Screening and assay laboratories add the same reagent to every well of a microplate, hundreds of plates a week. By hand pipette this is slow, and below a microlitre it is unreliable. They need a benchtop nanolitre microplate reagent dispenser, loaded by a person or a robot arm from above and started from its own keys, a computer or the robot. Reagents are watery. After use the liquid path is flushed with water, detergent and 70% ethanol. Spills are normal, and priming waste must be caught. The wet parts above the plate must be covered in use, yet within reach without tools.

We expect to sell 300 a year. The maker is a small instrument firm with machining, sheet-metal and assembly shops. It has regular suppliers for castings, mouldings, extrusions, printed parts, rubber, springs, glass, finishing, circuit boards and catalogue components.

| Need | Target or limit |
|---|---|
| Plates | SBS footprint 127.76 × 85.48 mm; 96, 384 or 1536 wells at 9, 4.5 or 2.25 mm; 8 to 45 mm tall; up to 0.4 kg full |
| Dose per well | 100 nL to 25 µL |
| Repeatability | within 5% at 1 µL |
| Speed | 1 µL into 384 wells within 30 s |
| Reagent supply | at least 200 mL; its container bears 121 °C steam |
| Reagent held in the path | at most 1.5 mL |
| Opening the cover over the wet parts | at most 10 N |
| Size without reagent container and hoses | 400 wide × 450 deep × 250 mm tall |
| Mass | at most 10 kg |
| Control | serial and USB links; start and busy lines |
| Mains and safety | 100 to 240 V, IEC C14 inlet, IEC 61010-1 |

---

## What 384 wells in 30 seconds demands

I allow 0.25 s to move and settle between stops and 0.03 s for a 1 µL shot. One nozzle needs 384 × 0.28 = 108 s. Eight nozzles at 9 mm pitch need 48 stops, or 13 s. Sixteen at 4.5 mm would be faster, but leave no room for a valve behind each nozzle. Eight it is.

A 1536-well plate then sets the motion: 47 × 2.25 = 105.75 mm along the plate, and 3 × 2.25 = 6.75 mm across it to reach the rows between nozzles.

## Getting 100 nL off the tip

Water clings to a 1 mm tip with π × 1 mm × 0.072 N/m = 0.23 mN, the weight of about 23 µL. A slow 100 nL dose will never fall, so it must leave as a jet.

| Choice | Option | Result |
|---|---|---|
| Dosing | Peristaltic pump | slow flow; small doses hang on the tip |
| | Syringe per channel | 250 µL in 3,000 steps is 83 nL a step, too coarse; refills after ten 25 µL wells |
| | **Pressurised reagent, timed valves** | jets; dose set by time |
| Long travel | Head over a still plate | must park beside the plate for the robot, so saves no width; drags tubes and cable 106 mm |
| | **Plate runs under the head** | tubes stay nearly still while dosing |
| Height | Fixed head | falls 46 mm to an 8 mm plate; 1° of error is 0.8 mm, half a 1536 well |
| | **Powered lift** | nozzles stay close |

At 55 kPa the jet speed is √(2 × 55,000 / 1,000) = 10.5 m/s. A 0.08 mm sapphire orifice with a flow coefficient of 0.6 passes about 32 µL/s. So 100 nL takes 3 ms and 25 µL takes 0.8 s.

## A valve that fits a 9 mm pitch

Each valve is a 4 mm steel tube with a coil of 8.4 mm round it. The bobbin's 8.5 mm flanges leave 0.5 mm between neighbours. A plunger with a rubber face shuts a 0.5 mm seat. It lifts the seal 0.23 mm, which opens π × 0.5 × 0.23 = 0.36 mm², some 70 times the orifice. The orifice therefore meters, and small errors of stroke do not. This needs a seal flush with the plunger's face. The model still places it 0.2 mm proud, which would leave a lift of only 0.03 mm, so it must be moved up by 0.2 mm.

The spring gives 0.1 N and the liquid adds 0.055 MPa × 0.64 mm² = 0.035 N. The coil should pull about 0.3 N, an estimate to be tested. Its 1,150 turns come to about 86 Ω, so eight coils draw 8 × 24/86 = 2.2 A, or 54 W from a 75 W supply. That is only for the first milliseconds; they hold on far less.

One tube feeds a round manifold whose eight outlets stand on one circle, so that all branches are fed alike.

## Plate out front, guides under cover

Rails under the plate would sit in every spill. All three guides are therefore carried by a raised bed under the rear cover, and the plate carrier reaches forward through a slot. The price is overhang: the plate's centre is 93 mm in front of its guide. A 4 N plate, 79 mm from the carriage's edge, bends the 21.5 × 6 mm tongue with 316 / 129 = 2.4 MPa. It also sits 42 mm to one side, but the twist adds less than that.

A belt moves the plate at 40 mm per turn. Of its 152.5 mm travel, the outermost 1536 columns use 45.1 to 150.9 mm. A screw shifts the head ±5 mm, of which ±3.4 mm is used. A second screw lifts it and holds it without power. Its motor current is limited to 0.24 A, which gives 0.03 N m. At a thread friction of 0.2, a head landing on a plate then pushes with 0.03 / (0.00275 × 0.27) = 40 N; at 0.1, with 67 N. The current limit must therefore be set by measured force before release. I check structures at 70 N, which bends the carrier's tongue with 43 MPa. Over the outermost column it also twists the tongue with 31 MPa, together 69 MPa; 6061-T6 yields at about 240 MPa.

The nest is 128.6 × 86.4 mm between corner posts, open between them for a gripper. At the loading end a fixed pin opens a sprung arm. When the carrier leaves, the arm pushes the plate into the opposite corner.

## Spills, waste and mains in one box

The deck has gutters that overflow into the priming vessel's seat, and a 3 mm kerb along the front of the opening to the mechanism. The vessel slides in from the front under the nozzles, and its floor falls to a drain. Inlet, switch and supply sit in an earthed steel box; the supply is potted and stands 6 mm above a floor with drain holes. A guard over the head slides back 105 mm by hand.

## How each family is made at 300 a year

| Pieces | Material | Process and what it asks |
|---|---|---|
| Chassis, hood, mains cover | steel DC01, 2, 1.5 and 1 mm | laser and bend; reliefs at corners, pressed nuts |
| Deck, cover, guard | PC-ABS V0, 3 mm walls | injection moulding; draft, cored bosses |
| Priming vessel, cap | PP | injection moulding |
| Bottle | PP | blow moulding; round corners |
| Bed, slides, column, carrier, head, air block | aluminium 6061-T6 | milling; round inside corners |
| Guard guides, locking arm | acetal | laser cut or milled; slides dry |
| Valve bodies | stainless 316 and 430 | turned, laser-welded |
| Valve seals | FKM | vulcanised into the plungers |
| Manifold and cap | PEEK | turned, ultrasonically welded |

The housing shells carry ribs, bosses and notches on the inside, which is why I accept moulds at this volume. No glue touches reagent on its way to the wells.

## Bought, and put together in this order

Bought: size 12 ball guides, three stepper motors (two with lead screws), belt and pulleys, sensors, display, power supply, connectors, and a 24 V air pump with two changeover valves. The pump can reach 1.4 bar, so a relief valve opens at 1 bar. Switching both changeover valves puts suction on the bottle and draws unused reagent back.

1. Press nuts into the chassis; fit feet, supply, main board, pillars and connectors.
2. Fit pump and air block at the rear.
3. Build the belt axis on the bed, lower it in, and add lift and shift drives.
4. Close the mains box; fit deck and plate carrier.
5. Weld and leak-test valves and manifold, build the head, and set it on its dowels.
6. Hang the cover with keypad and guard; fit hood, vessel and bottle.
7. Test earth and insulation, teach positions, calibrate doses by weighing.

## Checked against the brief

| Target | Verdict |
|---|---|
| Plates | Met. In use, nozzle tips range from 6 to 54 mm above the nest floor, and the ribs beside them from 4 to 52 mm: low enough to reach the top of an 8 mm plate, and 7 mm clear of a 45 mm plate |
| Dose 100 nL to 25 µL | To be tested; 3 ms to 0.8 s by calculation |
| 5% at 1 µL | To be tested |
| 384 wells in 30 s | To be tested; 13 s by calculation |
| 200 mL, 121 °C | Volume met, about 230 mL below the neck; PP suits steam, cycles to be tested |
| 1.5 mL in the path | Met, about 1.2 mL: feed tube 0.39, branches 0.32, valves 0.27, manifold 0.12, dip tube 0.09 |
| Opening force 10 N | To be tested; estimate 2.5 N |
| Size | Met: 344.5 mm over the air outlet, 397 mm with the vessel in, 217 mm tall |
| Mass 10 kg | To be weighed; estimate 7.9 kg |
| Control | Serial connector, start and busy lines provided, and a wall opening for the main board's USB port; links to be tested |
| Mains and safety | Voltage and inlet met; IEC 61010-1 to be tested |

I accept these weak spots:

- **Smallest doses.** A plunger needs nearly 1 ms to open, a large part of a 3 ms shot. Each valve needs its own calibration.
- **Bottle level.** A fall of 80 mm costs 0.8 kPa, about 0.7% of the dose.
- **Valves.** They can only be flushed, not steamed. By handbook the path's steels, PP, FEP, PEEK, silicone and FKM suit water, detergent and 70% ethanol; how far the seals, once set flush, swell into their 0.23 mm lift is to be tested.
- **Guard.** It covers the head from above; the sides stay open for the plate. Hence the limited lift force and the ribs beside the nozzle tips. One point stays open: the brief wants the wet parts covered in use, and the buyer has yet to say whether a roof alone will do. If not, the guard needs sides and a front that reach down to just above a 45 mm plate. The front must then swing clear of the head before the guard slides back, and the sides need a slot for the reagent tube and room in the cover's front wall.
- **Overhang.** Nest height depends on the guide's stiffness 93 mm away.

The limited lift force alone I don't accept, for 40 N or more on a single steel tip can still injure a finger. The valve retainer therefore has a rounded rib, 4 mm wide, on each side of the row. The ribs reach 2 mm past the tips and stand 6 mm apart. A drop that wets a tip's whole end, 1.7 mm across, weighs at most π × 1.7 mm × 0.072 N/m = 0.38 mN. That is 39 µL, or 4.2 mm across, and stays 0.9 mm off either rib. The ribs' edges are rounded by 0.8 mm, so a finger 12 mm thick sinks 6.8 − √(6.8² − 3.8²) = 1.2 mm between them. It meets them first and stops 0.8 mm short of the tips. Flesh yields further under load, so this has to be tested at the real landing force. The price is 2 mm of clearance above the plate.

design.py (build123d, millimetres) builds the pieces and their assembly, and ends with product, the parts list, where each made piece names the folder of its shop programs. Its other words: bodies: what moves as one, the first standing still; joins: how the copies of a body hold; joints: a tree, each at 0 in the pose drawn; stops: copies that meet at the end of a range; couples: gears, screws, belts and cables; followers: pushed along until they touch; springs: their two ends; order: each copy with the way it comes from, and how far; show: about six seconds of the product at work; beside: lies by the product; in_place: wound, tied or threaded where it sits; limbs: a latch, tab or flap that bends as part of its piece; yearly: how many are made in a year; spec: the ratings, loads, sizes and flows of such a product; harnesses: wires and cables with their ends, holds and runs, cut to length. Part 1 of 3:

FILE: design.py
"""Nanolitre microplate reagent dispenser. The connector side is -y, the plate deck +y."""
import math
from functools import cache

from build123d import *


X, Y, Z = Vector(1, 0, 0), Vector(0, 1, 0), Vector(0, 0, 1)
CUT = Mode.SUBTRACT
PITCH = {2: 0.4, 3: 0.5, 4: 0.7, 5: 0.8, 6.35: 0.907}
CORE = {2: 1.6, 3: 2.5, 4: 3.3, 5: 4.2, 6.35: 5.5}
CLEAR = {2: 2.4, 3: 3.4, 4: 4.5, 5: 5.5}
CLINCH = {3: 4.2, 4: 5.4}
REAMED = DOWEL_SEAT, PIN_SEAT, PIN_FIT = 3.98, 2.98, 3.02  # press seats for pins of 4 and 3, and a slip fit for 3
PILOT, ROOMY = 2.3, 4  # a tapping screw's hole, an M3 hole with room to set

# Chassis: its origin is the middle of the rear bottom edge; places on its walls are (x, z)
FOOT_H, SHEET, THIN = 16, 2, 1.5
FLOOR = FOOT_H + SHEET
CHASSIS_HALF, CHASSIS_D, CHASSIS_H = 164, 290, 67
FLANGE_X, FLANGE_GAP, FLANGE_END = 151, (40, 100), 180
PANEL_Y, PANEL_HALF, PANEL_H = 14, 131, 121
FEET = [(x, y) for x in (-134, 134) for y in (45, 268)]
DSUBS = {25: ((-87, 83.5), 47.04), 15: ((-87, 103), 33.32)}  # place, screw centres to IEC 60807
INLET_AT, INLET_SCREWS = (71, 94.5), 40  # IEC 60320 C14
SWITCH_AT, USB_AT, CLIP_AT = (109.5, 91.5), (-140, 17), (-48, 78.5)
LOCK_HOLES = [(-48, 90.5), (-48, 108)]
GROMMET_AT, GROMMET_D, EARTH_AT, BULKHEAD_Y, BULKHEAD_Z = (-30, 51), 16, (127, 27), 215, 27
FLOOR_DRAINS = [(x, 165) for x in (-60, 0, 60)]
DECK_SCREW_X, DECK_SCREW_Y = 156, (30, 152)
SIDE_VENTS = [(26 + 7 * i, 12 + 5 * j) for i in range(37) for j in range(7)]

# Hood, about the chassis' origin
HOOD_HALF, HOOD_D, HOOD_H, HOOD_R, HOOD_SAG = 121, 43, 66, 15, 1.5
HOOD_SCREW_X, HOOD_SCREW_Y, HOOD_LAP, HOOD_LAP_SCREWS = 110.5, -14, 20, [(-75, 13), (44, 13)]
HOOD_ANGLE_DROP = 12
HOOD_COLUMNS = [(0, 3.5), (5, 3.5), (10, 3.5), (15, 3.5), (20, 3.5), (25.5, 3), (31, 3), (37, 3), (43, 3), (49, 3),
                (55, 3), (61, 3), (67.5, 2.5), (74, 2.5), (80.5, 2.5), (87, 2.5), (93.5, 2), (100.5, 2), (107.5, 2), (114.5, 2)]
HOOD_ROWS = [4.5 + 5 * j for j in range(8)]

# Deck and cover: their origin is the middle of the deck's rear top edge
WALL = 3
DECK_Z = FOOT_H + CHASSIS_H + WALL
DECK_HALF, DECK_D, DECK_BOW, DECK_H, DECK_SKIRT, DECK_DRAFT = 171.5, 302, 8, 70, 21, 1.2
DECK_OPEN_X, DECK_OPEN_Y, SKIRT_END = 151.5, 167, [(283, -DECK_SKIRT, 8), (285, -80)]
KERB_T, KERB_H, KERB_RETURN = 1.5, 3, 8.5
MOATS, MOAT_Y = [(56, 154), (-154, -29)], (202, 291)
COVER_HALF, COVER_REAR, COVER_FRONT, COVER_H, COVER_DRAFT = 165.5, 0.5, 172, 131, 2.2
CONSOLE_H, CONSOLE_ANGLE, SCOOP_X, SCOOP_R = 57, 27, -8.5, 35
BOW_H, BOW_R, BOW = 75, 1000, 0.08
WINDOW_HALF, WINDOW_H = 126, 48
COVER_SCREW_H = 15
HINGE_X, HINGE_W, HINGE_Y, HINGE_Z, HINGE_SCREW, KNUCKLE_W = 141.5, 13, -3.5, 74, 20, 7
LEAN = math.tan(math.radians(COVER_DRAFT))

# Keypad: its origin is the middle of the film's face, x to the user's right, y up the slope
PAD_W, PAD_L, PAD_X, PAD_UP, FILM, PAD_SHEET, PAD_GAP, PCB = 97, 148, -100, 82, 0.254, 1.5, 5, 1.6
SCREEN_W, SCREEN_L, SCREEN_Y, EMBOSS, BACKING = 71, 53, 27, 0.2, 0.1
LAMINATE = FILM + BACKING
ROW_KEYS, OK_KEY, ROUND_KEYS = [(15 * i, -11) for i in range(-2, 3)], (-4.5, -42), [(30, -33), (30, -50)]
ARROW_KEYS = {0: (10.5, -42), 90: (-4.5, -29), 180: (-19.5, -42), 270: (-4.5, -55)}
KEYS = [*ROUND_KEYS, *ROW_KEYS, OK_KEY, *ARROW_KEYS.values()]
KEY_BOARD, KEY_POSTS = (84, 134), [(x, y) for x in (-37, 37) for y in (-62.5, -21, 62.5)]

# Sliding guard and priming vessel
GUARD_X, GUARD_W, GUARD_L, GUARD_FRONT, GUARD_Z, GUARD_LIP, GUARD_TRAVEL = 10, 115, 173, 290, 207, 16, 105
GUARD_STOP, GUARD_STOP_Z, GUARD_MAGNET, GUARD_PAD, FELT_D, FELT_H = 157, -11, (60, -155), (26, 140), 6, 7.5
GUARD_INSIDE = [(GUARD_W - WALL, -WALL, 7), (GUARD_W - WALL + 0.2, -GUARD_LIP)]
GUARD_FRONT_LIP = [(-0.1, -7), (GUARD_W - 7.2, -7, 4), (GUARD_W - 7, -GUARD_LIP)]
STRIP_BOSSES, TRACK_BOSSES, TRACK_Z = [(6, 45), (6, 100), (6, 155)], [(134, 40), (134, 155)], 199
VESSEL_X, VESSEL_Y, VESSEL_HALF, VESSEL_L, VESSEL_H, VESSEL_WALL, NOSE_R, DRAIN_Y = 13.5, 185, 31.5, 148, 25, 2, 18, 151
VESSEL_MAGNET, MAGNET_D, REED_OFFSET = Vector(10, 22, -22), 6, 8  # a reed feels a pole only from beside its axis
LUG_X, LUG_Y, LUG_H = 33.7, (81, 113), 2  # the vessel's lugs run in grooves of its seat
CATCH_X, CATCH_Y, CATCH_W, CATCH_L, CATCH_GAP, CATCH_ANGLE = 33.2, 62, 8, 19, 0.5, 25  # a tongue in each side clicks 0.7 deep into the seat

# Axes, all under the cover: size 12 miniature guides
BED_Z, BED_T, BED_Y = 62, 6, 152
PILLARS = [(-100, 111), (-100, 173), (128, 110), (128, 172)]
RAIL_PITCH, BLOCK_L, BLOCK_W, BLOCK_H, FLAG_T = 25, 45.4, 27, 13, 1
BLOCK_HOLES = [(u, v) for u in (-10, 10) for v in (-10, 10)]
STACK = BLOCK_H + FLAG_T
X_HOME, X_TRAVEL, Y_TRAVEL, Z_DOWN, Z_UP = -122.5, 152.5, 5, 48, 1
BELT_Y, PULLEY_X, BELT_SPAN, PULLEY_D, BELT_T, BELT_Z, BELT_FEED, IDLER_H = 126, -140, 190, 11.2, 1.4, 66, 40, 11.4
SLIDE_X, SLIDE_Y, SLIDE_T, SLIDE_BACK, COLUMN_T = 92, 140, 10, 25, 10
LIFT_SCREW, SHIFT_SCREW, SHIFT_H, SHIFT_MOTOR_Y, LEAD = 34, -70, 6, 74, 1
SLIDE_Z = BED_Z + STACK
LIFT_H = SLIDE_T + Z_DOWN + BLOCK_L / 2
COLUMN_SCREWS, NUT_SCREWS, CLAMP_SCREWS, TONGUE_SCREWS = (-10.5, 10.5), (-8, 8), (-4.5, 4.5), (-7, 7)
NEMA17, NEMA14 = ([(u * s, v * s) for u in (-1, 1) for v in (-1, 1)] for s in (15.5, 13))
MOTOR_FOOT, MOTOR_THREAD, BLOCK_THREAD = [(-12, 11), (12, 11)], 4.5, 3.5
BRACKET_D, BRACKET_H, HEAD_SCREWS = 21, 28, (5.5, 15.5)
HEAD_PINS, TONGUE_PINS, PIN_L = [(-6, 3), (6, 18)], [(-7, -3), (7, 3)], 10
# each guide: the plane under its block, rail length, the rail's middle, the sensor, the ends of travel that have a pin
GUIDES = {"x": (Plane((X_HOME, BED_Y, BED_Z), X, Z), 200, X_TRAVEL / 2, 0, (0, X_TRAVEL)),
          "y": (Plane((SLIDE_X, SLIDE_Y, BED_Z), Y, Z), 60, 0, -Y_TRAVEL, (-Y_TRAVEL, Y_TRAVEL)),
          "z": (Plane((SLIDE_X, SLIDE_Y - SLIDE_BACK, SLIDE_Z + LIFT_H), -Z, Y), 95, 23, 0, (-Z_UP,))}

# Carrier: its origin is the middle of the nest's floor
NEST = Vector(-81, 245, 96)
NEST_X, NEST_Y = 64.3, 43.2  # half sizes of an SBS nest, 128.6 x 86.4
CARRIER_T, POST_H, POST_W, LEAD_IN, TONGUE = 6, 3.5, 3, 1, (-53, -31.5)
ARM_PIVOT, ARM_T, ARM_HEEL, ARM_TAIL, ARM_SPRING_Y = Vector(-61, -67, -2), 5, (5.5, 16), 37, -15
ARM_SPRING = {"wire": 0.4, "outer": 3, "active_coils": 16, "free_length": 18, "fitted_length": 13}

# Head: its origin is the middle of the nozzle row, on the head's underside
HEAD = Vector(17, 245, 158)
HEAD_H, HEAD_POCKET, HEAD_BOARD_Z, HEAD_TAIL_Z = 18, 15, 3, 12
VALVES = [(0, 9 * i - 31.5) for i in range(8)]  # pitch 9
RETAINER_SCREWS, LAMP_AT, MANIFOLD_AT, CABLE_X = [(11, -22.5), (11, 22.5)], (33, 6), Vector(77, 0, 15), 38
MANIFOLD_L, MANIFOLD_D, MANIFOLD_STEM, MANIFOLD_CAP, MANIFOLD_SCREW, BRANCH_R = 10, 10, 16.5, 2.5, MANIFOLD_AT + (5, 8, 0), 3.2
FEED_BORE, BRANCH_BORE, BARB_NECK, BARB_L = 1.6, 0.8, 2, 3.5
STEM_RING, BOARD_RING, RING_SET = (2, 1), (5, 1.5), 0.8  # O-rings, bore and cord, squeezed by a fifth
RIB_X, RIB_W, RIB_REACH = 5, 4, 2  # the retainer's ribs stand beside the nozzles and reach past their tips

# Valve, heights above the retainer
VALVE_D, VALVE_BORE, VALVE_PRESS, SEAT_Z, PLUNGER_L, STROKE, INLET_Z, TIP_Z = 4, 3, 0.03, 2.9, 6.8, 0.25, 22, -8
SEAL_D, SEAL_T, SEAL_SINK = 1.5, 1, 0.02  # vulcanised into the plunger, flush with its face; open, it stands 0.23 off the seat
PLUNGER_PORT, BOBBIN_H, COIL_PIN_X, JEWEL_LIP = (0.6, 2.1), 10, 3.45, 0.2
VALVE_SPRING = {"wire": 0.12, "outer": 1.55, "active_coils": 10, "free_length": 5.5, "fitted_length": 3.8}  # 0.1 N; the coil pulls 0.3 N
PLUNGER_Z = SEAT_Z - SEAL_SINK
SPRING_Z = PLUNGER_Z + PLUNGER_L + VALVE_SPRING["fitted_length"]

# Air supply under the hood, electronics on the floor
AIR_BLOCK, AIR_HALF, AIR_D, AIR_H, AIR_ROWS, AIR_PORT, AIR_AXIS, AIR_SCREWS = Vector(10, 0, 52), 22, 22, 36, (-7, 7), 5, -12, (-17, 17)
PUMP, PUMP_MOUNTS = Vector(-75, -6, AIR_BLOCK.Z), [(-10, -19), (-10, 19)]
MAIN_BOARD, MAIN_AT, MAIN_POSTS = (-72, 80, -45, 45), Vector(-78, 48, FOOT_H + 10), [(x, y) for x in (-68, 0, 74) for y in (-22, 40)]
SUPPLY, SUPPLY_SIZE, SUPPLY_SCREWS = Vector(46, 38, FLOOR + 6), Vector(87, 52, 30), [(x, y) for x in (22, 65) for y in (10, 42)]
MAINS_X, MAINS_FRONT, MAINS_SHEET, MAINS_FOOT, MAINS_SCREWS = (43, 136), 93, 1, 14, [(35, 30), (144, 75)]
SOCKETS = {"J1": "+24V GND", **{f"J{3 + i}": " ".join(f"{axis}_{end}" for end in ("A2", "A1", "B1", "B2")) for i, axis in enumerate("XYZ")},
           **{f"J{6 + i}": f"+5V {axis}_HOME GND" for i, axis in enumerate("XYZ")}, "J9": "VESSEL GND",
           "J10": "FUSED FUSED FUSED GND GND GND V_DATA V_CLOCK V_LATCH V_HOLD LAMP HEAT", "J11": "+3V3 GND SCK MISO MOSI LCD_CS KEY_CS LCD_DC RESET GUARD",
           "J12": "+24V PUMP +24V SUCK +24V BLOW +5V PRESSURE GND", "J13": "TXD RXD GND", "J14": "TRIGGER BUSY GND PULL_UP"}  # the main board's nets, pin by pin

# Bottle, with a GL45 neck
BOTTLE, BOTTLE_D, BOTTLE_H, BOTTLE_WALL, NECK_D, NECK_H, NECK_BORE = Vector(236, 195, 0), 64, 122, 3.2, 45, 24, 30
GASKET, GASKET_SET, INSERT_FLANGE, INSERT_H, PORT_X, PORT_DEPTH = 1.5, 1.25, 2, 10, 8, 8
CAP_D, CAP_H, CAP_DEPTH, DIP_L = 54, 26, 23.6, 113


# Features. Each adds to, or cuts from, the part that is being built.

def outline(points):
    """A face through (x, y) or (x, y, corner radius)."""
    with BuildSketch() as sketch:
        Polygon(*[p[:2] for p in points], align=None)
        for x, y, radius in (p for p in points if len(p) == 3 and p[2]):
            fillet(sketch.vertices().sort_by_distance((x, y, 0))[0], radius)
    return sketch.sketch


def slab(points, start, end, plane=Plane.XY, taper=0, mode=Mode.ADD):
    """An outline drawn at start and extruded to end, along the plane's normal."""
    face = (plane.offset(start) * (outline(points) if isinstance(points, list) else points)).face()
    way = plane.z_dir * (end - start)
    face = face if face.normal_at().dot(way) > 0 else -face
    add(extrude(face, way.length, taper=taper, mode=Mode.PRIVATE), mode=mode)


def block(x0, x1, y0, y1, z0, z1, r=0, **how):
    slab([(x0, y0, r), (x1, y0, r), (x1, y1, r), (x0, y1, r)], z0, z1, **how)


def pad(w, l, z0, z1, r=0, at=(0, 0), **how):
    block(at[0] - w / 2, at[0] + w / 2, at[1] - l / 2, at[1] + l / 2, z0, z1, r, **how)


def rods(places, way, d, length, mode=Mode.ADD):
    add([Solid.make_cylinder(d / 2, length, Plane(origin=p, z_dir=way)) for p in places], mode=mode)


def holes(places, way, d, depth):
    rods(places, way, d, depth, CUT)


def tapped(places, way, d, depth):
    """Blind threads, drilled two pitches deeper."""
    holes(places, way, d, depth)
    holes(places, way, CORE[d], depth + 2 * PITCH[d])


def turned(points, mode=Mode.ADD):
    """A profile of (radius, z) revolved about z."""
    add(revolve((Plane.XZ * outline(points)).face(), Axis.Z, mode=Mode.PRIVATE), mode=mode)


def folded(path, t, start, end, plane):
    """Sheet that lies left of a path; a corner is bent at an inside radius of t, or of its third number."""
    ways = [(Vector(b[:2]) - Vector(a[:2])).normalized() for a, b in zip(path, path[1:])]
    near, far = [], []
    for point, a, b in zip(path, ways[:1] + ways, ways + ways[-1:]):
        r, turn = (*point, t)[2], a.cross(b).Z
        across = Vector(point[:2]) + Z.cross(a + b) * t / (1 + a.dot(b))
        near.append((*point[:2], r + t * (turn > 0) if turn else 0))
        far.append((across.X, across.Y, r + t * (turn < 0) if turn else 0))
    slab(near + far[::-1], start, end, plane)


def barb(bore, z=0, way=1):
    """The profile of a spigot that stands on z, for a hose of this bore: neck, crest and lead-in."""
    return [(share * bore / 2, z + way * along) for share, along in ((1.3, 0), (1.05, 0), (1.05, BARB_NECK), (1.3, BARB_NECK), (0.85, BARB_L))]


def at_z(points, z):
    return [(x, y, z) for x, y in points]


def at_y(points, y):
    return [(x, y, z) for x, z in points]


def both(half):
    """A half outline and its mirror image across x = 0."""
    return half + [(-p[0], *p[1:]) for p in half[::-1]]


def pair(centre, span):
    return [(centre[0] + side * span / 2, centre[1]) for side in (-1, 1)]


def facing(point, way):
    return Plane(origin=point, z_dir=way).location


# Places that several pieces share

CONSOLE = Plane((PAD_X, COVER_FRONT - CONSOLE_H * LEAN, CONSOLE_H), -X, Z.rotate(Axis.X, -CONSOLE_ANGLE))
KEYPAD = Plane(CONSOLE.from_local_coords((0, PAD_UP)), CONSOLE.x_dir, CONSOLE.z_dir)
LEAVES = [Pos(side * HINGE_X, HINGE_Y, HINGE_Z) * Rot(-COVER_DRAFT, 0, 0) for side in (-1, 1)]
LEAF_FACE = (COVER_REAR - (DECK_Z - HINGE_Z) * LEAN - HINGE_Y) * math.cos(math.radians(COVER_DRAFT))
COVER_BACK = Plane((0, COVER_REAR, 0), X, (0, -1, LEAN))
COVER_SCREWS = [Plane((side * (COVER_HALF - COVER_SCREW_H * LEAN), DECK_SCREW_Y[1], COVER_SCREW_H), z_dir=(side, 0, LEAN)) for side in (-1, 1)]
PANEL_SCREWS = [*[p for place, span in DSUBS.values() for p in pair(place, span)], CLIP_AT, *pair(INLET_AT, INLET_SCREWS)]
REAR_NUTS = [*pair((0, HOOD_H - THIN - HOOD_ANGLE_DROP), 2 * HOOD_SCREW_X), *[(AIR_BLOCK.X + u, AIR_BLOCK.Z - FOOT_H) for u in AIR_SCREWS],
             *[(PUMP.X + u, PUMP.Z - FOOT_H + v) for u, v in PUMP_MOUNTS]]
DECK_SCREWS = [p for y in DECK_SCREW_Y for p in pair((0, y), 2 * DECK_SCREW_X)]
OPENER = (NEST.X + ARM_PIVOT.X - 6, NEST.Y + ARM_PIVOT.Y - ARM_TAIL)
BRANCHES = [(X * BRANCH_R).rotate(Axis.Z, 11 + 45 * i) for i in range(8)]


def dsub_shell(span, grow):
    """The inside of a pin shell to IEC 60807, 38.96 or 25.24 x 8.36, grown all round."""
    height, r = 4.18 + grow, 2.6 + grow
    top = span / 2 - 4.04 + grow - r + r * math.tan(math.radians(50))
    return outline(both([(top - 2 * height * math.tan(math.radians(10)), -height, r), (top, height, r)]))


def rail_holes(length):
    count = (length - 10) // RAIL_PITCH + 1
    return [(RAIL_PITCH * (i - (count - 1) / 2), 0) for i in range(count)]


def guide_holes(axis):
    """Where a guide's rail screws, sensor screws and stop pins stand in the product."""
    plane, length, middle, sensor, ends = GUIDES[axis]
    rail = [(middle + u, v) for u, v in rail_holes(length)]
    pins = [(end + side * (BLOCK_L / 2 + 2), 10) for end, side in zip(ends, (-1, 1))]
    return [[plane.from_local_coords(p) for p in points] for points in (rail, pair((sensor, 24.5), 15), pins)]


# Housing

def make_chassis():
    half, top, bend = CHASSIS_HALF, CHASSIS_H, 2 * SHEET + 0.5
    with BuildPart() as part:
        folded([(-FLANGE_X, top), (-half, top), (-half, 0), (half, 0), (half, top), (FLANGE_X, top)], SHEET, -bend, bend - CHASSIS_D, Plane.XZ)
        for gap in (FLANGE_GAP, (FLANGE_END, CHASSIS_D)):  # room for the brake's punch
            block(-half, half, *gap, top - bend, top, mode=CUT)
        for side in (-1, 1):
            block(side * half, side * (half - SHEET), FLANGE_END + 3, CHASSIS_D - bend, top - bend, top)
            block(side * half, side * (half - SHEET), SHEET + 0.4, bend, bend, top - bend)
        folded([(PANEL_Y, PANEL_H), (PANEL_Y, top), (0, top), (0, 0), (CHASSIS_D, 0), (CHASSIS_D, top - VESSEL_H)], SHEET, -PANEL_HALF, PANEL_HALF, Plane.YZ)
        folded([(PANEL_Y - 2.5, top), (0, top), (0, bend)], SHEET, 1 - FLANGE_X, FLANGE_X - 1, Plane.YZ)
        folded([(0, top - bend), (0, 0), (CHASSIS_D, 0), (CHASSIS_D, top - VESSEL_H)], SHEET, bend - half, half - bend, Plane.YZ)
        block(-half, half, 0, SHEET, bend, top - bend)
        for side in (-1, 1):
            block(side * half, side * (FLANGE_X + 1), 0, SHEET, top - bend, top)
        # connector wall
        for (x, z), span in DSUBS.values():
            slab(Pos(x, z) * dsub_shell(span, 1), -PANEL_Y, -PANEL_Y - SHEET, Plane.XZ, mode=CUT)
        pad(27.5, 20.5, -PANEL_Y, -PANEL_Y - SHEET, 4, INLET_AT, plane=Plane.XZ, mode=CUT)
        pad(22.2, 27.2, -PANEL_Y, -PANEL_Y - SHEET, 0.5, SWITCH_AT, plane=Plane.XZ, mode=CUT)
        holes(at_y(PANEL_SCREWS, PANEL_Y), Y, CLEAR[3], SHEET)
        holes(at_y(LOCK_HOLES, PANEL_Y), Y, 4, SHEET)
        # rear wall
        pad(13.5, 13, 0, -SHEET, 0.5, (USB_AT[0], USB_AT[1]), plane=Plane.XZ, mode=CUT)
        holes(at_y([GROMMET_AT], 0), Y, GROMMET_D, SHEET)
        holes([(AIR_BLOCK.X + AIR_PORT, 0, AIR_BLOCK.Z - FOOT_H)], Y, 12, SHEET)
        holes([(side * HINGE_X + u, 0, HINGE_Z - FOOT_H - 6.5) for side in (-1, 1) for u in (-3.3, 3.3)], Y, CLEAR[3], SHEET)
        holes(at_y(REAR_NUTS, 0), Y, CLINCH[3], SHEET)
        # side walls and their flanges
        holes([(-half, y, z) for y, z in SIDE_VENTS], X, 2.8, SHEET)
        holes([(half, y, z) for y, z in SIDE_VENTS if math.dist((y, z), (BULKHEAD_Y, BULKHEAD_Z)) > 9], -X, 2.8, SHEET)
        holes([(half, BULKHEAD_Y, BULKHEAD_Z)], -X, CLEAR[5], SHEET)
        holes(at_z(DECK_SCREWS, top), -Z, CLINCH[3], SHEET)
        # floor
        holes([EARTH_AT], Z, 4, SHEET)
        holes(FEET + MAINS_SCREWS, Z, CLINCH[4], SHEET)
        holes(FLOOR_DRAINS, Z, 6, SHEET)
        holes(HOOD_LAP_SCREWS, Z, CLINCH[3], SHEET)
        holes(PILLARS, Z, CLEAR[4], SHEET)
        holes([(SUPPLY.X + u, SUPPLY.Y + v) for u, v in SUPPLY_SCREWS], Z, CLEAR[3], SHEET)
        holes([(MAIN_AT.X + u, MAIN_AT.Y + v) for u, v in MAIN_POSTS], Z, CLINCH[3], SHEET)
    return part.part


def make_mains_cover():
    """An earthed box over inlet, switch and supply, closed at the rear by the chassis. It stands on z = 0."""
    (left, right), rear, top, t = MAINS_X, PANEL_Y + SHEET + 0.5, PANEL_H - SHEET, MAINS_SHEET
    bend = 2 * t + 0.5
    with BuildPart() as part:
        folded([(right, rear), (right, MAINS_FRONT), (left, MAINS_FRONT), (left, rear)], t, bend, top - bend, Plane.XY)
        folded([(MAINS_FRONT, bend), (MAINS_FRONT, top), (rear, top)], t, left + bend, right - bend, Plane.YZ)
        for x in (left, right - t):
            block(x, x + t, rear, MAINS_FRONT - bend, bend, top)
        folded([(left - MAINS_FOOT, 0), (left + t, 0), (left + t, top)], t, -rear, -MAINS_SCREWS[0][1] - 12, Plane.XZ)
        folded([(right - t, top), (right - t, 0), (right + MAINS_FOOT, 0)], t, 15 - MAINS_SCREWS[1][1], -MAINS_SCREWS[1][1] - 8, Plane.XZ)
        pad(20, 52, left, left + t, 5, (SUPPLY.Y + SUPPLY_SIZE.Y / 2, 0), plane=Plane.YZ, mode=CUT)  # the 24 V leads' way out
        holes(MAINS_SCREWS, Z, CLEAR[4], t)
    return part.part


def make_hood():
    with BuildPart() as part:
        folded([(0, HOOD_H), (-HOOD_D, HOOD_H, HOOD_R), (-HOOD_D, -HOOD_SAG - THIN), (HOOD_LAP, -HOOD_SAG - THIN)], THIN, -HOOD_HALF, HOOD_HALF, Plane.YZ)
        for size in {d for _, d in HOOD_COLUMNS}:
            columns = {side * x for x, d in HOOD_COLUMNS if d == size for side in (-1, 1)}
            holes([(x, -HOOD_D, z) for x in columns for z in HOOD_ROWS], Y, size, THIN)
        holes([(side * HOOD_SCREW_X, HOOD_SCREW_Y, HOOD_H) for side in (-1, 1)], -Z, CLEAR[4], THIN)
        holes(HOOD_LAP_SCREWS, -Z, ROOMY, HOOD_SAG + THIN)
    return part.part


def make_hood_end():
    with BuildPart() as part:
        slab([(-0.3, -HOOD_SAG), (-0.3, HOOD_H - THIN), (THIN - HOOD_D, HOOD_H - THIN, HOOD_R), (THIN - HOOD_D, -HOOD_SAG, THIN)], -THIN / 2, THIN / 2, Plane.YZ)
    return part.part


def make_hood_angle():
    with BuildPart() as part:
        folded([(0, -HOOD_ANGLE_DROP - 6), (0, 0), (HOOD_SCREW_Y - 6, 0)], SHEET, -6, 6, Plane.YZ)
        holes([(0, HOOD_SCREW_Y)], -Z, CLINCH[3], SHEET)
        holes([(0, 0, -HOOD_ANGLE_DROP)], -Y, ROOMY, SHEET)
    return part.part


@cache
def deck_body(inset, below=0):
    """The deck as a solid, inset from its outside."""
    half, front = DECK_HALF - inset + below * math.tan(math.radians(DECK_DRAFT)), DECK_D - inset + below * math.tan(math.radians(DECK_DRAFT))
    with BuildPart() as part:
        with BuildSketch(Plane.XY.offset(-DECK_H - below)) as plan:
            with BuildLine():
                Polyline((-half, front), (-half, -10), (half, -10), (half, front))
                ThreePointArc((half, front), (0, front + DECK_BOW), (-half, front))
            make_face()
            fillet(plan.vertices().group_by(Axis.Y)[-1], 11 - inset)
        extrude(amount=DECK_H + below - inset, taper=DECK_DRAFT)
        fillet(part.edges().group_by(Axis.Z)[-1].filter_by_position(Axis.Y, 0, 400), 4.5 - inset)
        seat = VESSEL_HALF + 1 + inset
        block(VESSEL_X - seat, VESSEL_X + seat, VESSEL_Y - inset, 330, -VESSEL_H - inset, 1, 5 + inset, taper=-1, mode=CUT)
        if not inset:
            fillet(part.edges().sort_by_distance((VESSEL_X, VESSEL_Y, 0))[0], 1.5)
    return part.part


def moat(x0, x1, radius):
    """A round gutter about a pad of the deck."""
    with BuildPart() as part:
        path = (Pos(0, 0, 3) * outline([(x, y, 12) for x, y in ((x0, MOAT_Y[0]), (x1, MOAT_Y[0]), (x1, MOAT_Y[1]), (x0, MOAT_Y[1]))])).wire()
        with BuildSketch(Plane(path @ 0, Z, path % 0)):
            Circle(radius)
        sweep(path=path)
    return part.part


def lug_grooves(mode):
    for side in (-1, 1):
        pad(6, LUG_H + 0.2, 2 - VESSEL_Y - LUG_Y[0], -330, 0, (VESSEL_X + side * (LUG_X - 2.7), LUG_H / 2 + 0.1 - VESSEL_H), plane=Plane.XZ, taper=-0.6, mode=mode)


def catch(side, play=0):
    """The outline of the vessel's catch, and with play that of its notch."""
    tip, flank = CATCH_X + play, 1.7 / math.tan(math.radians(CATCH_ANGLE))
    return outline([(side * tip, CATCH_Y), (side * (tip - 1.7), CATCH_Y + side * flank), (side * (tip - 1.7), CATCH_Y - side * flank)])


def make_deck():
    with BuildPart() as part:
        add(deck_body(0))
        add(deck_body(WALL, 1), mode=CUT)
        for ends in MOATS:
            add(split(moat(*ends, 5 + WALL), Plane.XY.offset(-1), Keep.BOTTOM, mode=Mode.PRIVATE))
            add(moat(*ends, 5), mode=CUT)
        for side in (-1, 1):
            slab([(-20, 5), (0.5, 5), (0, -DECK_SKIRT), *SKIRT_END, (-20, -80)], side * 150, side * 200, Plane.YZ, mode=CUT)
        slab(both([(DECK_OPEN_X + KERB_T, DECK_OPEN_Y - KERB_RETURN), (DECK_OPEN_X + KERB_T, DECK_OPEN_Y + KERB_T, 3 + KERB_T)]), 0, KERB_H)  # keeps spills out
        block(-DECK_OPEN_X, DECK_OPEN_X, -20, DECK_OPEN_Y, -DECK_H, KERB_H, 3, mode=CUT)
        lug_grooves(CUT)
        for side in (-1, 1):
            slab(Pos(VESSEL_X, VESSEL_Y) * catch(side, 0.1), -VESSEL_H, 0, taper=-0.6, mode=CUT)
        holes(DECK_SCREWS, -Z, CLEAR[4], WALL)
        holes([(MOATS[1][1], MOAT_Y[0] + 16, 0.7)], X, 3, MOATS[0][0] - MOATS[1][1])  # the gutters spill into the vessel's seat
    return part.part


@cache
def cover_body(inset, below=0):
    """The cover as a solid, inset from its outside."""
    def bowed(foot, way, low, top):
        return [(foot + way * low * LEAN, low), (foot + way * BOW_H * LEAN, BOW_H, BOW_R - inset), (foot + way * (top * LEAN + (top - BOW_H) * BOW), top)]

    with BuildPart() as part:
        slab(both(bowed(COVER_HALF - inset, -1, -below, COVER_H - inset)), 10, -200, Plane.XZ)
        split(bisect_by=Plane((0, COVER_REAR + inset, 0), z_dir=(0, 1, -LEAN)))
        split(bisect_by=Plane((0, COVER_FRONT - inset, 0), z_dir=(0, -1, -LEAN)))
        fillet([e for e in part.edges() if e.bounding_box().size.Z > 1], 14 - inset)
        across = Plane((0, CONSOLE.origin.Y, CONSOLE_H), X, CONSOLE.y_dir)
        slab([(-200, -inset), (SCOOP_X + inset, -inset, SCOOP_R + inset), (SCOOP_X + inset + 14, 100), (-200, 100)], -60, 220, across, mode=CUT)
        creases = [e for e in part.edges() if e.bounding_box().min.Z > 10 and not smooth(e, part.part)]
        fillet(creases, 7 - inset)
    return part.part


def smooth(edge, solid):
    first, second = (f.normal_at(edge @ 0.5) for f in solid.faces() if any(edge.is_same(e) for e in f.edges()))
    return first.dot(second) > 0.999


def cover_openings():
    """The connector window, the carrier's slot, and the opening for head and guard, as (x, z)."""
    top, side = GUARD_Z - DECK_Z + 1.5, GUARD_X + GUARD_W + 1.5
    return (both([(WINDOW_HALF + 1, 0), (WINDOW_HALF, WINDOW_H, 5)]), [(-151.3, 0), (41.8, 0), (41.5, 15), (-151, 15)],
            [(44, 0), (117, 0), (117, 57), (side, 57), (side, top, 11), (GUARD_X - 1.5, top), (GUARD_X - 1.5, top - 6), (44, top - 6)])


@cache
def cover_moulding():
    roof, guard = COVER_H - WALL, GUARD_Z - DECK_Z
    with BuildPart() as part:
        add(cover_body(0))
        add(cover_body(WALL, 1), mode=CUT)
        # the keypad's seat: a thickened rim, the recess and the window, with upright walls
        for w, l, shift, level, rise, mode in ((PAD_W + 5, PAD_L + 3, 0, -4.5, 2.5, Mode.ADD), (PAD_W + 0.6, PAD_L + 1.6, -0.5, -LAMINATE - PAD_SHEET, 5, CUT), (PAD_W - 10, PAD_L - 10, -1, -6, 10, CUT)):
            with BuildSketch(KEYPAD.offset(level)), Locations((0, shift)):
                RectangleRounded(w, l, 2)
            extrude(amount=rise, dir=Z, mode=mode)
        for opening, y in zip(cover_openings(), (COVER_REAR, COVER_FRONT, COVER_FRONT)):
            slab(opening, 12 - y, -12 - y, Plane.XZ, mode=CUT)
        for x in (side * HINGE_X + u for side in (-1, 1) for u in (-8, 8)):
            slab([(x - 1.2, 0.1), (x + 1.2, 0.1), (x + 0.7, 30), (x - 0.7, 30)], -1, 1.5, COVER_BACK)
        # ribs that hold the guard down, its felt's socket, and bosses for its guides
        for x in (GUARD_X + 8, GUARD_X + GUARD_W - 15):
            block(x - 0.8, x + 0.8, 20, 156, guard + 0.3, roof + 1, taper=-1)
        with Locations(GUARD_PAD):
            turned([(FELT_D / 2 + u, roof + v) for u, v in ((0.15, -5), (1.5, -5), (1.6, 1), (0.03, 1))])
        for places, z in ((STRIP_BOSSES, guard - WALL), (TRACK_BOSSES, TRACK_Z - DECK_Z)):
            with Locations(places):
                turned([(PILOT / 2 + 0.05, z), (3.1, z), (3.4, roof + 1), (PILOT / 2 - 0.12, roof + 1)])
    return part.part


def make_cover():
    with BuildPart() as part:
        add(cover_moulding())
        for screw in COVER_SCREWS:
            holes([screw.origin + screw.z_dir], -screw.z_dir, ROOMY, WALL + 2)
        for leaf in LEAVES:
            holes([(Pos(0, 0, -DECK_Z) * leaf * Pos(0, LEAF_FACE - 1, HINGE_SCREW)).position], -COVER_BACK.z_dir, CLEAR[3], WALL + 2)
    return part.part


def make_cover_angle():
    wall = COVER_HALF - WALL - DECK_SCREW_X
    with BuildPart() as part:
        folded([(-4.5, 0), (wall, 0), (wall - 21 * LEAN, 21)], THIN, -5.5, 5.5, Plane.XZ)
        holes([(0, 0)], Z, ROOMY, THIN)
        holes([COVER_SCREWS[1].origin - (DECK_SCREW_X, DECK_SCREW_Y[1])], -COVER_SCREWS[1].z_dir, CLINCH[3], WALL + 3)
    return part.part


def make_hinge_leaf():
    with BuildPart() as part:
        slab([(-3.5, -3.2, 3.2), (LEAF_FACE, -3.2, 3.4), (LEAF_FACE, 40.5), (-3.5, 40.5, 1.5)], -HINGE_W / 2, HINGE_W / 2, Plane.YZ)
        slab([(3.1, -5), (3.1, 9), (5, 19), (5, -5)], -HINGE_W, HINGE_W, Plane.YZ, mode=CUT)  # clears the chassis
        pad(KNUCKLE_W + 0.3, 16, -5, 5, at=(0, -2.5), plane=Plane.XZ, mode=CUT)
        holes([(-HINGE_W / 2, 0, 0)], X, 3.1, HINGE_W)
        holes([(0, -3.5, HINGE_SCREW)], Y, CLEAR[3], 8)
        holes([(0, -3.5, HINGE_SCREW)], Y, 6, 2)
    return part.part


def make_hinge_base():
    with BuildPart() as part:
        slab(both([(HINGE_W / 2, -9.5, 1), (HINGE_W / 2, -3.5), (KNUCKLE_W / 2, -3.5), (KNUCKLE_W / 2, 3.2, 1)]), HINGE_Y, -HINGE_Y, Plane.XZ)
        holes([(-KNUCKLE_W / 2, 0, 0)], X, PIN_SEAT, KNUCKLE_W)
        tapped([(u, -HINGE_Y, -6.5) for u in (-3.3, 3.3)], -Y, 3, 5)
    return part.part


def guard_moulding():
    """Its origin is the front corner of the top face, at the straight edge."""
    with BuildPart() as part:
        slab([(0, 0), *GUARD_FRONT_LIP, (GUARD_W + 0.2, -GUARD_LIP), (GUARD_W, 0, 10)], 0, GUARD_L, Plane.XZ)
        slab([(-1, -WALL), *GUARD_INSIDE, (-1, -GUARD_LIP)], WALL, GUARD_L, Plane.XZ, mode=CUT)
        slab([(0.1, -GUARD_LIP - 4), (-0.4, 0, 2.5), (-9, 0), (-9, 5), (5, 5)], -1, GUARD_W + 1, Plane.YZ, mode=CUT)
        slab([(-GUARD_L - 0.1, -GUARD_LIP - 4), (0.4 - GUARD_L, 1), (-GUARD_L - 5, 1)], -1, GUARD_W + 1, Plane.YZ, mode=CUT)
        with BuildPart(mode=CUT):  # draft behind the front lip
            slab([(-1, -WALL), *GUARD_INSIDE, (-1, -GUARD_LIP)], 0, 5, Plane.XZ)
            split(bisect_by=Plane((0, -WALL, 0), z_dir=(0, 1, 0.02)), keep=Keep.BOTTOM)
        block(19, 96, -9, -5.5, 0, 3.5, 1.6, taper=5)
        fillet(part.edges().group_by(Axis.Z)[-1], 1)
        with Locations(GUARD_MAGNET):
            add(Pos(0, 0, -WALL - 3) * ring(MAGNET_D + 0.2, MAGNET_D + 3, 3))
        pad(3.9, 6.4, 1.8 - GUARD_LIP, -3.7, at=(GUARD_W - 4.55, -GUARD_STOP), taper=-1)  # the stop screw's boss
    return part.part


def make_guard():
    with BuildPart() as part:
        add(guard_moulding())
        holes([(GUARD_W + 1, -GUARD_STOP, GUARD_STOP_Z)], -X, PILOT, 9)  # through the boss
    return part.part


def make_guard_strip():
    with BuildPart() as part:
        block(-4, 9, -30, 117, -5, 0, 2)
        holes([(0, y - STRIP_BOSSES[0][1]) for _, y in STRIP_BOSSES], -Z, CLEAR[3], 5)
    return part.part


def make_guard_track():
    """The groove takes the guard's lip; the ends of the side pocket stop its screw."""
    x, y = TRACK_BOSSES[0]
    lip, floor, stop = GUARD_X + GUARD_W - x, GUARD_Z - GUARD_LIP - TRACK_Z, GUARD_FRONT - GUARD_STOP - y
    with BuildPart() as part:
        block(lip - 7, 4.5, -26, 122, floor - 3, 0, 2)
        block(lip - WALL - 0.1, lip + 0.5, -26, 122, floor, 0, mode=CUT)
        block(lip - 7, lip, -26, 122, floor + 1.5, 0, mode=CUT)
        block(lip - 3, lip + 4.5, stop - GUARD_TRAVEL - 2.75, stop + 2.75, floor, 0, 1.6, mode=CUT)
        holes([(0, v - y) for _, v in TRACK_BOSSES], -Z, CLEAR[3], 4 - floor)
    return part.part


def spoon(half, rear, shoulder, neck, nose, corner):
    """The vessel's plan: a body that narrows between shoulder and neck to a round nose about the drain."""
    bend = 2 if shoulder == neck else 14
    with BuildSketch() as plan:
        add(outline(both([(half, rear, corner), (half, shoulder, bend + 2), (nose, neck, bend), (nose, DRAIN_Y)])))
        with BuildLine():
            Line((-nose, DRAIN_Y), (nose, DRAIN_Y))
            CenterArc((0, DRAIN_Y), nose, 0, 180)
        make_face()
    return plan.sketch


@cache
def trough(grow):
    """The room for the liquid; its floor falls to the drain."""
    with BuildPart() as part:
        slab(spoon(22 + grow, 8 - grow, 120 + grow / 2, 139 + grow / 2, 11 + grow, 9 + grow), 0, -26, taper=8)
        split(bisect_by=Plane((0, DRAIN_Y, -21 - grow), z_dir=(0, 0.05, 1)))
        fillet(part.faces().sort_by(Axis.Z).filter_by(lambda f: f.normal_at().Z < -0.9)[0].edges(), 4.5 + grow)
    return part.part


def catch_slits(mode):
    for side in (-1, 1):
        for way in (-1, 1):
            pad(4, 2, -VESSEL_H, CATCH_L - VESSEL_H, at=(side * (VESSEL_HALF - 1.4), CATCH_Y + way * (CATCH_W / 2 + 1)), taper=1, mode=mode)
        pad(6, CATCH_W + 2, -VESSEL_H, CATCH_GAP - VESSEL_H, at=(side * VESSEL_HALF, CATCH_Y), taper=1, mode=mode)


def vessel_moulding():
    t, seat = VESSEL_WALL, MAGNET_D / 2 + 0.05
    with BuildPart() as part:
        slab(spoon(VESSEL_HALF + 0.4, 0, VESSEL_L, VESSEL_L, NOSE_R + 0.4, 6), -VESSEL_H, 0, taper=1)
        fillet(part.edges().group_by(Axis.Z)[-1], 1.5)
        slab(spoon(VESSEL_HALF + 0.4 - t, t, VESSEL_L - t, VESSEL_L - t, NOSE_R + 0.4 - t, 4), -VESSEL_H, -t, taper=1, mode=CUT)
        catch_slits(CUT)
        for side in (-1, 1):  # catches and lugs
            slab(catch(side), CATCH_GAP - VESSEL_H, 3 - VESSEL_H)
            slab([(side * x, y) for x, y in ((VESSEL_HALF, LUG_Y[0]), (LUG_X, LUG_Y[0] + 3), (LUG_X, LUG_Y[1]), (VESSEL_HALF, LUG_Y[1]))], -VESSEL_H, LUG_H - VESSEL_H)
        add(trough(t))
        with Locations((0, DRAIN_Y)):  # spigot for a hose of 6 mm bore
            turned([(0, -20), (3.7, -20), (3.4, -35), (2.9, -36), (0, -36)])
        with Locations(VESSEL_MAGNET):
            turned([(0, 7), (4.5, 7), (4.3, -1), (seat, -1), (seat, 3), (2.4, 3), (2.3, 5), (0, 5)])
        add(trough(0), mode=CUT)
        with Locations((0, DRAIN_Y)):
            turned([(0, -19), (2.3, -19), (2, -36), (0, -36)], CUT)
        block(-2.1, 2.1, 16, 112, -20.5, -4, taper=5)  # splash rib
        block(-3, 3, 15.5, 113, -30, 0, plane=Plane((0, 0, -21 - t + 0.05 * DRAIN_Y), X, (0, 0.05, 1)), mode=CUT)
        with Locations([(side * (VESSEL_HALF - 0.1), VESSEL_L - 7 - 3 * i) for side in (-1, 1) for i in range(5)]):  # grip ribs
            turned([(0, -VESSEL_H), (1.1, -VESSEL_H), (0.8, -5), (0, -4)])
    return part.part


def make_vessel():
    with BuildPart() as part:
        add(vessel_moulding())
        with Locations(VESSEL_MAGNET):  # the rim is heat-staked over the magnet
            holes([(0, 0, -0.7)], -Z, 10, 1)
            turned([(2.4, 0), (3.5, 0), (3.5, -0.7), (2.4, -0.7)])
    return part.part


def key_shapes(inset):
    with BuildSketch() as keys:
        with Locations([*ROW_KEYS, OK_KEY]):
            RectangleRounded(13 - 2 * inset, 10 - 2 * inset, 1.5 - inset)
        with Locations(ROUND_KEYS):
            Circle(7 - inset)
        for angle, place in ARROW_KEYS.items():
            corners = [(X * (8.5 - 2 * inset)).rotate(Axis.Z, angle + 120 * i) + place for i in range(3)]
            add(outline([(p.X, p.Y, 1.5 - inset) for p in corners]))
    return keys.sketch


def overlay_blank():
    with BuildPart() as part:
        pad(PAD_W, PAD_L, -FILM, 0, 2)
        pad(SCREEN_W, SCREEN_L, -FILM, 0, 1, (0, SCREEN_Y), mode=CUT)  # closed by the window film
    return part.part


def make_keypad_film():
    with BuildPart() as part:
        add(overlay_blank())
        extrude(key_shapes(0), EMBOSS, taper=50)
        extrude(Pos(0, 0, -FILM) * key_shapes(0.4 * FILM), EMBOSS, taper=50, mode=CUT)
    return part.part


def make_window_film():
    """Laminated under the whole overlay: it runs unbroken over the display and seals it, and leaves the keys free."""
    with BuildPart() as part:
        pad(PAD_W, PAD_L, 0, BACKING, 2)
        extrude(key_shapes(0), BACKING, mode=CUT)
    return part.part


def make_keypad_plate():
    with BuildPart() as part:
        pad(PAD_W, PAD_L, -PAD_SHEET, 0, 2)
        pad(SCREEN_W + 2, SCREEN_L + 2, -PAD_SHEET, 0, 1, (0, SCREEN_Y), mode=CUT)
        holes(KEYS, -Z, 9, PAD_SHEET)
        holes(KEY_POSTS, -Z, CLINCH[3], PAD_SHEET)
    return part.part


LABELS = {"Rating label": (68, 44, 3), "Serial label": (49, 7.5, 0.5), "USB label": (22, 6, 0.5), "Lamp label": (23, 14, 2)}


def make_label(name):
    w, l, corner = LABELS[name]
    with BuildPart() as part:
        pad(w, l, 0, 0.2, corner)
    return part.part


# Axes

def make_bed():
    """Its origin lies on the top face, under the long rail."""
    bracket = SLIDE_X + SHIFT_SCREW
    with BuildPart() as part, Locations((0, -BED_Y, -BED_Z)):
        slab([(-160, 102, 3), (bracket - 20, 102, 6), (bracket - 20, SHIFT_MOTOR_Y, 3), (bracket + 20, SHIFT_MOTOR_Y, 3), (bracket + 20, 102, 6), (140, 102, 3),
              (140, 116, 3), (107, 116, 6), (107, 164, 6), (140, 164, 3), (140, 180, 3), (-160, 180, 3)], BED_Z - BED_T, BED_Z)
        for rail, sensor, pins in map(guide_holes, "xy"):
            holes(rail + sensor, -Z, 3, BED_T)
            holes(pins, -Z, DOWEL_SEAT, BED_T)
        holes([(*OPENER, BED_Z)], -Z, DOWEL_SEAT, BED_T)
        holes(at_z(PILLARS, BED_Z), -Z, CLEAR[4], BED_T)
        holes([(PULLEY_X, BELT_Y, BED_Z)], -Z, 22.5, BED_T)
        block(PULLEY_X - 6, PULLEY_X + 6, 100, BELT_Y, BED_Z - 2, BED_Z, mode=CUT)  # a key's way to the pulley's set screw
        for d, depth in ((CLEAR[3], BED_T), (6, 2)):
            holes([(PULLEY_X + u, BELT_Y + v, BED_Z) for u, v in NEMA17], -Z, d, depth)
        holes([(PULLEY_X + BELT_SPAN, BELT_Y, BED_Z)], -Z, CLEAR[5], BED_T)  # room to draw the belt tight
        holes([(bracket + u, SHIFT_MOTOR_Y + v, BED_Z) for u, v in MOTOR_FOOT], -Z, 3, BED_T)
    return part.part


def make_pillar():
    height = BED_Z - BED_T - FOOT_H - SHEET
    with BuildPart() as part:
        rods([(0, 0)], Z, 10, height)
        chamfer(part.edges().filter_by(GeomType.CIRCLE), 0.4)
        tapped([(0, 0)], Z, 4, 10)
        tapped([(0, 0, height)], -Z, 4, 10)
    return part.part


def make_idler_bush():
    with BuildPart() as part:
        turned([(1.55, 0), (5, 0), (5, 2), (3.5, 2.6), (2.48, 2.6), (2.48, IDLER_H), (1.55, IDLER_H)])
    return part.part


def make_flag():
    with BuildPart() as part:
        slab(both([(13.5, -13.5, 2), (13.5, 13.5, 2), (3, 13.5, 1), (3, 23, 0.5)]), 0, FLAG_T)
        holes(BLOCK_HOLES, Z, CLEAR[3], FLAG_T)
    return part.part


CARRIAGE_H = NEST.Z - CARRIER_T - SLIDE_Z
BELT_BACK = BELT_Y + PULLEY_D / 2 + BELT_T - BED_Y
CLAMP_FACE, CLAMP_SCREW_H = BELT_BACK - BELT_T + 0.2, 3.5


def make_carriage():
    with BuildPart() as part:
        block(-14.5, 14.5, CLAMP_FACE, 14, 0, CARRIAGE_H, 2)
        block(-9, 9, BELT_BACK, -14.5, -11, 0, 1)
        holes(BLOCK_HOLES, Z, CLEAR[3], CARRIAGE_H)
        holes(at_z(BLOCK_HOLES, 4), Z, 6, CARRIAGE_H)
        holes([(0, v) for v in TONGUE_SCREWS], Z, 4, CARRIAGE_H)
        holes(TONGUE_PINS, Z, PIN_SEAT, CARRIAGE_H)
        tapped([(u, CLAMP_FACE, CLAMP_SCREW_H) for u in CLAMP_SCREWS], Y, 3, 7)
    return part.part


def make_belt_clamp():
    with BuildPart() as part:
        block(-9, 9, -14.5, 9, 0, SHEET, 1)
        holes([(u, 0) for u in CLAMP_SCREWS], Z, CLEAR[3], SHEET)
    return part.part

def make_carrier():
    x, y, (left, right), end = NEST_X + POST_W, NEST_Y + POST_W, TONGUE, BED_Y - NEST.Y - 14
    with BuildPart() as part:
        slab([(x, y, 5), (-x, y, 5), (-x, -29, 3), (left, -NEST_Y, 6), (left, -61, 3), (-x, -61, 4), (-x, -73, 4), (left, -73, 3),
              (left, end, 2), (right, end, 2), (right, -y, 4), (x, -y, 5)], -CARRIER_T, POST_H)
        block(-x - 1, left, -80, -55, ARM_PIVOT.Z, POST_H, mode=CUT)  # the locking arm's lug
        pad(2 * NEST_X, 2 * NEST_Y, 0, POST_H, mode=CUT)
        pad(2 * NEST_X, 2 * NEST_Y, POST_H - LEAD_IN, POST_H + 1, taper=-45, mode=CUT)
        pad(88, 2 * y + 2, 0, POST_H, mode=CUT)  # open to a gripper between the corner posts
        pad(2 * x + 2, 60, 0, POST_H, mode=CUT)
        block(-x - 1, left, -55, 0, 0, POST_H, mode=CUT)
        slab([(-45.5, 0), (-45.5, -88, 2), (-x, -88), (-x, end), (0, end), (0, 0)], 0, POST_H, mode=CUT)
        holes([(u * (NEST_X - 2.5), v * (NEST_Y - 2.5)) for u, v in ((1, 1), (1, -1), (-1, 1))], Z, 9, POST_H)
        block(-44.5, 22.5, -34.5, 34.5, -CARRIER_T, 0, 6, mode=CUT)
        holes(at_z([(29.5, -31.5), (29.5, 31.5), (-49.2, -48), (-49.2, -63)], POST_H), -Z, CLEAR[3], CARRIER_T + POST_H)
        holes([(X_HOME - NEST.X, BED_Y - NEST.Y + v) for v in TONGUE_SCREWS], -Z, CLEAR[4], CARRIER_T)
        holes([(X_HOME - NEST.X + u, BED_Y - NEST.Y + v) for u, v in TONGUE_PINS], -Z, PIN_FIT, CARRIER_T)
        holes([ARM_PIVOT], -Z, 3, CARRIER_T)
        holes([(left, ARM_PIVOT.Y + ARM_SPRING_Y, ARM_PIVOT.Z + ARM_T / 2)], X, 3.3, 5)
    return part.part


def make_locking_arm():
    """Drawn open about its pivot: the slanted jaw stands 1 mm off the plate's corner."""
    with BuildPart() as part:
        slab([(-6, 27.5, 1), (-6, 8, 4), (-4, 0), (-4, -ARM_TAIL - 4, 2), (2, -ARM_TAIL - 4, 2), (2, -8, 6), (ARM_HEEL[0], -3, 4), ARM_HEEL], 0, ARM_T)
        holes([(0, 0)], Z, 4.1, ARM_T)
        holes([(2, ARM_SPRING_Y, ARM_T / 2)], -X, 3.3, 2)
    return part.part


def make_cross_slide():
    motor = [(LIFT_SCREW + u, v) for u, v in NEMA14]
    with BuildPart() as part:
        block(-15, LIFT_SCREW + 18, -SLIDE_BACK, 18, 0, SLIDE_T, 2)
        holes(BLOCK_HOLES + motor, Z, CLEAR[3], SLIDE_T)
        holes(at_z(BLOCK_HOLES + motor, 4), Z, 6, SLIDE_T)
        holes([(LIFT_SCREW, 0)], Z, 22.5, SLIDE_T)
        tapped([(u, -SLIDE_BACK, SLIDE_T / 2) for u in COLUMN_SCREWS], Y, 4, 8)
    return part.part


def make_column():
    """Its origin lies on the rail's face, at the bottom."""
    origin = Vector(SLIDE_X, SLIDE_Y - SLIDE_BACK, SLIDE_Z)
    rail, sensor, pins = ([p - origin for p in places] for places in guide_holes("z"))
    with BuildPart() as part:
        slab([(SHIFT_SCREW - 13, 0, 2), (17, 0, 2), (17, LIFT_H + 32, 3), (-30, LIFT_H + 32, 3), (-30, 14, 6), (SHIFT_SCREW - 13, 14, 2)], 0, COLUMN_T, Plane.XZ)
        holes(rail + sensor + [(SHIFT_SCREW + u, 0, SHIFT_H) for u in NUT_SCREWS], -Y, 3, COLUMN_T)
        holes(pins, -Y, DOWEL_SEAT, COLUMN_T)
        holes([(u, 0, SLIDE_T / 2) for u in COLUMN_SCREWS], -Y, CLEAR[4], COLUMN_T)
        holes([(SHIFT_SCREW, 0, SHIFT_H)], -Y, 7, COLUMN_T)
    return part.part


def make_motor_bracket():
    axis = STACK + SHIFT_H
    with BuildPart() as part:
        folded([(0, axis + 18), (0, 0), (16, 0)], SHEET, -18, 18, Plane.YZ)
        holes([(0, 0, axis)], Y, 22.5, SHEET)
        holes([(u, 0, axis + v) for u, v in NEMA14], Y, CLEAR[3], SHEET)
        holes(MOTOR_FOOT, Z, CLEAR[3], SHEET)
    return part.part


BRACKET_TOP = HEAD.Z + HEAD_TAIL_Z - SLIDE_Z - LIFT_H
LIFT_NUT = Vector(LIFT_SCREW, SLIDE_BACK - STACK, BRACKET_TOP - BRACKET_H)


def make_lift_bracket():
    """Its origin is the middle of the face that lies on the guide block."""
    with BuildPart() as part:
        slab([(-14, 0), (LIFT_SCREW + 13, 0, 2), (LIFT_SCREW + 13, 18, 2), (22, 18, 6), (14, BRACKET_D), (-14, BRACKET_D)], LIFT_NUT.Z, LIFT_NUT.Z + 8)
        block(-14, 14, 0, BRACKET_D, LIFT_NUT.Z, BRACKET_TOP)
        holes(at_y(BLOCK_HOLES, 0), Y, CLEAR[3], BRACKET_D)
        tapped([(0, v, BRACKET_TOP) for v in HEAD_SCREWS], -Z, 4, 11)
        holes(at_z(HEAD_PINS, BRACKET_TOP), -Z, PIN_SEAT, BRACKET_H)
        holes([LIFT_NUT], Z, 10.2, BRACKET_H)
        holes([LIFT_NUT + X * u for u in NUT_SCREWS], Z, 3, 8)
    return part.part


# Head and liquid path

TAIL = Vector(SLIDE_X, SLIDE_Y - SLIDE_BACK + STACK) - HEAD
TAIL_SCREWS, TAIL_PINS = [(TAIL.X, TAIL.Y + v) for v in HEAD_SCREWS], [(TAIL.X + u, TAIL.Y + v) for u, v in HEAD_PINS]
